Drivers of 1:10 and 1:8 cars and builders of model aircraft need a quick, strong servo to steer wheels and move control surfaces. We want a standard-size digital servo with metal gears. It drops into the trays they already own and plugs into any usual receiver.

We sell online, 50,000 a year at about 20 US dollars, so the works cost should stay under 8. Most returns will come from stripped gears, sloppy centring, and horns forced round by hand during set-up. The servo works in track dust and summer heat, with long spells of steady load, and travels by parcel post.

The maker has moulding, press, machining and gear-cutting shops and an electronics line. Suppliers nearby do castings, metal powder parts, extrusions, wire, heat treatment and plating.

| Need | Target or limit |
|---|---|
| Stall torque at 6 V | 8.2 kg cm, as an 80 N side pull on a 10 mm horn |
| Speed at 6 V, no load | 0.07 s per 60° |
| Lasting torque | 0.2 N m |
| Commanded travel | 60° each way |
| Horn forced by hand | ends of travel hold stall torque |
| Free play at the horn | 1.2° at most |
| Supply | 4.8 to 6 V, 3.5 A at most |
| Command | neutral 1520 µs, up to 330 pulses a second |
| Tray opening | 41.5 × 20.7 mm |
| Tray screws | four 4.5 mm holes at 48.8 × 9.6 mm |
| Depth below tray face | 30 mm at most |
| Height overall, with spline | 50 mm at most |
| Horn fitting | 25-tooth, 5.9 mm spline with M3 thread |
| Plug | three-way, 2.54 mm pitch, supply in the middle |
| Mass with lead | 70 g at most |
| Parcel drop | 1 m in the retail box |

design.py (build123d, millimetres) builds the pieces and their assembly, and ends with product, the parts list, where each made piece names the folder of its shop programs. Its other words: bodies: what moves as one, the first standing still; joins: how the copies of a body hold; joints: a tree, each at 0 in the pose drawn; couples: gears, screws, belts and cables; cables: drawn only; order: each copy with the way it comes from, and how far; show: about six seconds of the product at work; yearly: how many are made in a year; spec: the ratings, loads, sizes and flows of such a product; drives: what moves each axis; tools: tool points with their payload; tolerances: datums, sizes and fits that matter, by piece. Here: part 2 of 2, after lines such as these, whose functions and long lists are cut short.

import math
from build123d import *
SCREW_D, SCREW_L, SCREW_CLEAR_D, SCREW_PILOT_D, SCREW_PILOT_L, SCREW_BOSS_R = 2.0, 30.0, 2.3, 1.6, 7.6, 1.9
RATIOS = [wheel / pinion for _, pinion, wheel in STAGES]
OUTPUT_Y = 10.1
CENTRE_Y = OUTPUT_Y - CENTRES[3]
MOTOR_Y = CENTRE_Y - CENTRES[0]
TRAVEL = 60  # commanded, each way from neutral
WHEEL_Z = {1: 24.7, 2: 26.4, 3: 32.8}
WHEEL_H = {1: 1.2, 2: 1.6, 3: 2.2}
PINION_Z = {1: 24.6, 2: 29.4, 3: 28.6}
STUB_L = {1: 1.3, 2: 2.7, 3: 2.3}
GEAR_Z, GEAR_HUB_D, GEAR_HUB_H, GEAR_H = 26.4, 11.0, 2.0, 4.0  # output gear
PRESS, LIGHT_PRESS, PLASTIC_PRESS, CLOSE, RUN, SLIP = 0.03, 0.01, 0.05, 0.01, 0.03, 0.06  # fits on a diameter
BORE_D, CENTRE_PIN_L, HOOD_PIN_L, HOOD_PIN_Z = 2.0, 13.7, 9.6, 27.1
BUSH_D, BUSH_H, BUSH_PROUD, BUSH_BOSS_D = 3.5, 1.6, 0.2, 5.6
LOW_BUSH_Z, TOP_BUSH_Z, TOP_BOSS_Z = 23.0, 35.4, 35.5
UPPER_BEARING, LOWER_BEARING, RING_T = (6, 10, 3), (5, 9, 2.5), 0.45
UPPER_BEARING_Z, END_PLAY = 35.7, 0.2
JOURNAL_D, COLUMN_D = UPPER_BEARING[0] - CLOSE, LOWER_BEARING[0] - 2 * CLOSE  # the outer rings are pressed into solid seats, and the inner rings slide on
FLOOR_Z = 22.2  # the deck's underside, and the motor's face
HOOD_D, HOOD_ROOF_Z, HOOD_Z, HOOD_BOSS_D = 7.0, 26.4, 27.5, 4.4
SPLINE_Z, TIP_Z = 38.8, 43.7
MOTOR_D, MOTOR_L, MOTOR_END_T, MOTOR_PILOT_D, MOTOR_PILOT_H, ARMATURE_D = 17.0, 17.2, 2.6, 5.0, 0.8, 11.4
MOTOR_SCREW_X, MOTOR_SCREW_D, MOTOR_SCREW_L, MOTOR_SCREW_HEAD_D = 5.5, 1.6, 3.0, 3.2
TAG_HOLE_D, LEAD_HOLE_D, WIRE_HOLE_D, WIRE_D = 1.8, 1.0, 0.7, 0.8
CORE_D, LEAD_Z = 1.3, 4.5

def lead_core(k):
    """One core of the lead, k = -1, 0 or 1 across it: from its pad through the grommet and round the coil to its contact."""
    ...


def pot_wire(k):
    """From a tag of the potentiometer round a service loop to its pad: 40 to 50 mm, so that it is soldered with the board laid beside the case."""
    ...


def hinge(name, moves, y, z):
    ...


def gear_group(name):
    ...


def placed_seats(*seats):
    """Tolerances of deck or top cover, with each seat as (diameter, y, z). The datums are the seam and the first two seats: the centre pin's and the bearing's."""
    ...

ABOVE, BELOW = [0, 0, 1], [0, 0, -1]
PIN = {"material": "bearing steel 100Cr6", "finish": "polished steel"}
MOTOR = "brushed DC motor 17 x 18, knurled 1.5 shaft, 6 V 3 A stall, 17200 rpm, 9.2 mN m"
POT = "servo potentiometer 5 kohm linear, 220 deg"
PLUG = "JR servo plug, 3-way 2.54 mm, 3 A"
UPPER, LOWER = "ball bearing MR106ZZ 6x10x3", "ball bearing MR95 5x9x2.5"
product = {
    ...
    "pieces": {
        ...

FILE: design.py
        "Output shaft": {"folder": "output_shaft", "material": "stainless steel 420", "finish": "stainless steel"},
        "Coupler": {"folder": "coupler", "material": "acetal (POM)", "finish": "white plastic"},
        "Centre pin": {"folder": "centre_pin", **PIN},
        "Hood pin": {"folder": "hood_pin", **PIN},
        "Bush": {"folder": "bush", "material": "brass C360", "finish": "brass"},
        "Control board": {"folder": "control_board", "material": "FR4", "finish": "red plastic"},
        "Motor": {"bought": MOTOR, "material": "steel", "finish": "zinc steel", "grams": 15, "threads": [
            {"male": False, "d": MOTOR_SCREW_D, "pitch": 0.35, "from": [side * MOTOR_SCREW_X, 0, 0], "to": [side * MOTOR_SCREW_X, 0, -MOTOR_END_T]} for side in (-1, 1)]},
        "Motor rotor": {"bought": MOTOR, "material": "steel", "finish": "copper", "grams": 7},
        "Potentiometer": {"bought": POT, "material": "PBT-GF30", "finish": "black plastic", "grams": 0.8},
        "Potentiometer shaft": {"bought": POT, "material": "brass", "finish": "brass", "grams": 0.9},
        "Upper bearing inner ring": {"bought": UPPER, "material": "bearing steel 100Cr6", "finish": "polished steel", "grams": 0.2},
        "Upper bearing outer ring": {"bought": UPPER, "material": "bearing steel 100Cr6", "finish": "polished steel", "grams": 0.5},
        "Lower bearing inner ring": {"bought": LOWER, "material": "bearing steel 100Cr6", "finish": "polished steel", "grams": 0.15},
        "Lower bearing outer ring": {"bought": LOWER, "material": "bearing steel 100Cr6", "finish": "polished steel", "grams": 0.4},
        "Stop pin": {"bought": "hardened dowel pin 2 m6 x 5", **PIN, "grams": 0.12},
        "Case screw": {"bought": "thread-forming pan head screw M2x30, head to JIS B 1111", "material": "steel", "finish": "blackened steel", "grams": 0.7, "threads": [
            {"male": True, "d": SCREW_D, "pitch": -0.4, "from": [0, 0, 0], "to": [0, 0, -SCREW_L]}]},
        "Motor screw": {"bought": "ISO7045 M1.6x3"},
        "Potentiometer screw": {"bought": "TAPPING 1.7x6"},
        "Plug": {"bought": PLUG, "material": "PA6", "finish": "black plastic", "grams": 0.3},
        "Plug contact": {"bought": PLUG, "material": "phosphor bronze", "finish": "tin", "grams": 0.1},
    },
    "bodies": {
        "case": ["Gear deck-1"],
        "output": ["Output gear-1", "Output shaft-1", "Coupler-1", "Stop pin-1", "Upper bearing inner ring-1", "Lower bearing outer ring-1", "Potentiometer shaft-1"],
        "third gear": ["Third wheel-1", "Third pinion-1"],
        "second gear": ["Second wheel-1", "Second pinion-1"],
        "first gear": ["First wheel-1", "First pinion-1"],
        "rotor": ["Motor rotor-1", "Motor pinion-1"],
    },
    "joins": [
        *[[f"{name} pinion-1", f"{name} wheel-1", "press"] for name in ("First", "Second", "Third")],
        ["Motor pinion-1", "Motor rotor-1", "press"],
        ["Output shaft-1", "Output gear-1", "press"],
        ["Stop pin-1", "Output gear-1", "press"],
        ["Coupler-1", "Output shaft-1", "press"],
        ["Potentiometer shaft-1", "Coupler-1", "press"],
        ["Upper bearing outer ring-1", "Top cover-1", "press"],
        ["Lower bearing outer ring-1", "Output gear-1", "press"],
        ["Bush-1", "Gear deck-1", "press"],
        ["Bush-2", "Top cover-1", "press"],
        ["Bush-3", "Top cover-1", "press"],
        ["Control board-1", "Motor-1", "solder"],
        ["Label-1", "Top cover-1", "glue"],
    ],
    "joints": [
        # The range is the commanded one; the stop pin meets its posts at STOP_ANGLE each way
        {**hinge("output", "output", OUTPUT_Y, UPPER_BEARING_Z), "range": [-TRAVEL, TRAVEL]},
        hinge("third gear", "third gear", CENTRE_Y, WHEEL_Z[3]),
        hinge("second gear", "second gear", MOTOR_Y, PINION_Z[2] + STUB_L[2]),
        hinge("first gear", "first gear", CENTRE_Y, WHEEL_Z[1] + WHEEL_H[1]),
        hinge("rotor", "rotor", MOTOR_Y, FLOOR_Z),
    ],
    "couples": [
        {"follows": "third gear", "drive": "output", "ratio": -RATIOS[3], "between": ["Third pinion-1", "Output gear-1"]},
        {"follows": "second gear", "drive": "third gear", "ratio": -RATIOS[2], "between": ["Second pinion-1", "Third wheel-1"]},
        {"follows": "first gear", "drive": "second gear", "ratio": -RATIOS[1], "between": ["First pinion-1", "Second wheel-1"]},
        {"follows": "rotor", "drive": "first gear", "ratio": -RATIOS[0], "between": ["Motor pinion-1", "First wheel-1"]},
    ],
    # 9.2 mN m x 119.9 x 0.93 a stage = 0.82 N m at stall, and a quarter of it for good; 17200 rpm / 119.9 = 860 deg/s
    "drives": [{"joint": "output", "by": ["Motor-1", "Motor rotor-1"], "rated": 0.2, "peak": 0.81, "speed": 857, "brake": False}],
    # The 8.2 kg is a sideways pull at stall on a horn of 10 mm; with no horn fitted it stands at the spline's tip
    "tools": [{"on": "Output shaft-1", "at": [0, OUTPUT_Y, TIP_Z], "payload_kg": 8.2}],
    # Supply: 4.8 to 6 V, 3 A at stall, from the receiver by the red and brown cores to J1. It feeds the H-bridge Q1 to Q4.
    # Logic: 3.3 V, 10 mA, from the regulator U2. It feeds the controller U1 and the potentiometer.
    # Motor: driven by Q1 to Q4; its two tags are soldered into the board at M1.
    # Potentiometer: three wires to RV1; the wiper goes to an analogue input of U1. If it lifts, R8 pulls that input out of range and U1 opens the bridge.
    # Command: the orange core to J1, and on to a timer input of U1. There is no brake and no stop button.
    "cables": [
        *[{"d": CORE_D, "finish": f"{colour} plastic", "through": lead_core(k)} for k, colour in ((-1, "#5a2e22"), (0, "#e0261c"), (1, "#f58a1f"))],
        *[{"d": WIRE_D, "finish": f"{colour} plastic", "through": pot_wire(k)} for k, colour in enumerate(("red", "white", "black"))],
    ],
    "order": [
        {"put": ["Gear deck-1"]},
        {"put": ["Bush-1"], "from": ABOVE, "travel": 12},
        {"put": ["Potentiometer-1", "Potentiometer shaft-1"], "from": BELOW, "travel": 24},  # with its three wires soldered on
        {"put": ["Potentiometer screw-1", "Potentiometer screw-2"], "from": BELOW, "travel": 24},
        {"group": "motor", "steps": [{"put": ["Motor-1", "Motor rotor-1"]}, {"put": ["Motor pinion-1"], "from": ABOVE, "travel": 5}]},
        {"put": ["@motor"], "from": BELOW, "travel": 26},
        {"put": ["Motor screw-1", "Motor screw-2"], "from": ABOVE, "travel": 18},  # with threadlocker
        {"put": ["Middle case-1"], "from": BELOW, "travel": 30},
        # Both pins are close slip fits, trapped between the deck and the top cover. Pins and teeth are greased, and every gear drops straight on
        {"put": ["Centre pin-1", "Hood pin-1"], "from": ABOVE, "travel": 16},
        gear_group("First"),
        {"put": ["@first gear"], "from": ABOVE, "travel": 15},
        gear_group("Second"),
        {"put": ["@second gear"], "from": ABOVE, "travel": 14},
        {"group": "output", "steps": [
            {"put": ["Output gear-1"]},
            {"put": ["Output shaft-1", "Stop pin-1"], "from": ABOVE, "travel": 6},
            {"put": ["Coupler-1"], "from": BELOW, "travel": 8},
            {"put": ["Lower bearing inner ring-1", "Lower bearing outer ring-1"], "from": BELOW, "travel": 5}]},  # pressed by its outer ring
        # The bearing slides onto the column and pilots the coupler, which is turned until its flat finds the potentiometer's
        {"put": ["@output"], "from": ABOVE, "travel": 14},
        gear_group("Third"),
        {"put": ["@third gear"], "from": ABOVE, "travel": 18},
        {"group": "top", "steps": [
            {"put": ["Top cover-1"]},
            {"put": ["Bush-2", "Bush-3"], "from": BELOW, "travel": 14},
            {"put": ["Upper bearing inner ring-1", "Upper bearing outer ring-1"], "from": BELOW, "travel": 14}]},  # pressed by its outer ring
        {"put": ["@top"], "from": ABOVE, "travel": 44},
        # The potentiometer's wires are soldered with the board laid aside; it then goes over the pegs and is soldered to the motor's tags.
        # Through the pads on its underside U1 is then flashed, and its clock trim and the neutral of 1520 us are stored against a gauge on the spline
        {"put": ["Control board-1"], "from": BELOW, "travel": 42},
        # The lead is threaded through the grommet and soldered to the board beforehand, so grommet and plug come with the board
        {"put": ["Grommet-1"], "from": BELOW, "travel": 46},
        {"put": ["Bottom cover-1"], "from": BELOW, "travel": 54},
        {"put": [f"Case screw-{k}" for k in (1, 2, 3, 4)], "from": BELOW, "travel": 70},
        {"put": ["Label-1"], "from": ABOVE, "travel": 50},
        {"put": ["Plug-1", *[f"Plug contact-{k}" for k in (1, 2, 3)]], "from": ABOVE, "travel": 10},
    ],
    "show": [
        {"move": {"output": TRAVEL}, "seconds": 1.2},
        {"move": {"output": -TRAVEL}, "seconds": 1.8},
        {"move": {"output": TRAVEL / 2}, "seconds": 1},
        {"move": {"output": -TRAVEL / 2}, "seconds": 1},
        {"move": {"output": 0}, "seconds": 1},
    ],
    "tolerances": {
        "Gear deck": placed_seats((BUSH_D - PRESS, CENTRE_Y, LOW_BUSH_Z + BUSH_H / 2), (COLUMN_D, OUTPUT_Y, GEAR_Z + LOWER_BEARING[2] / 2),
                                  (BORE_D, MOTOR_Y, HOOD_Z), (MOTOR_PILOT_D + SLIP, MOTOR_Y, FLOOR_Z + MOTOR_PILOT_H / 2)),
        "Top cover": placed_seats((BUSH_D - PRESS, CENTRE_Y, TOP_BUSH_Z + BUSH_H / 2), (UPPER_BEARING[1] - PRESS, OUTPUT_Y, UPPER_BEARING_Z + UPPER_BEARING[2] / 2),
                                  (BUSH_D - PRESS, MOTOR_Y, TOP_BUSH_Z + BUSH_H / 2)),
    },
    "spec": {"grams": 62, "volts": 6, "watts": 18, "mates": [["Output shaft-1", "M3"]], "loads": [{"joint": "output", "newton_metres": 0.81}]},
}
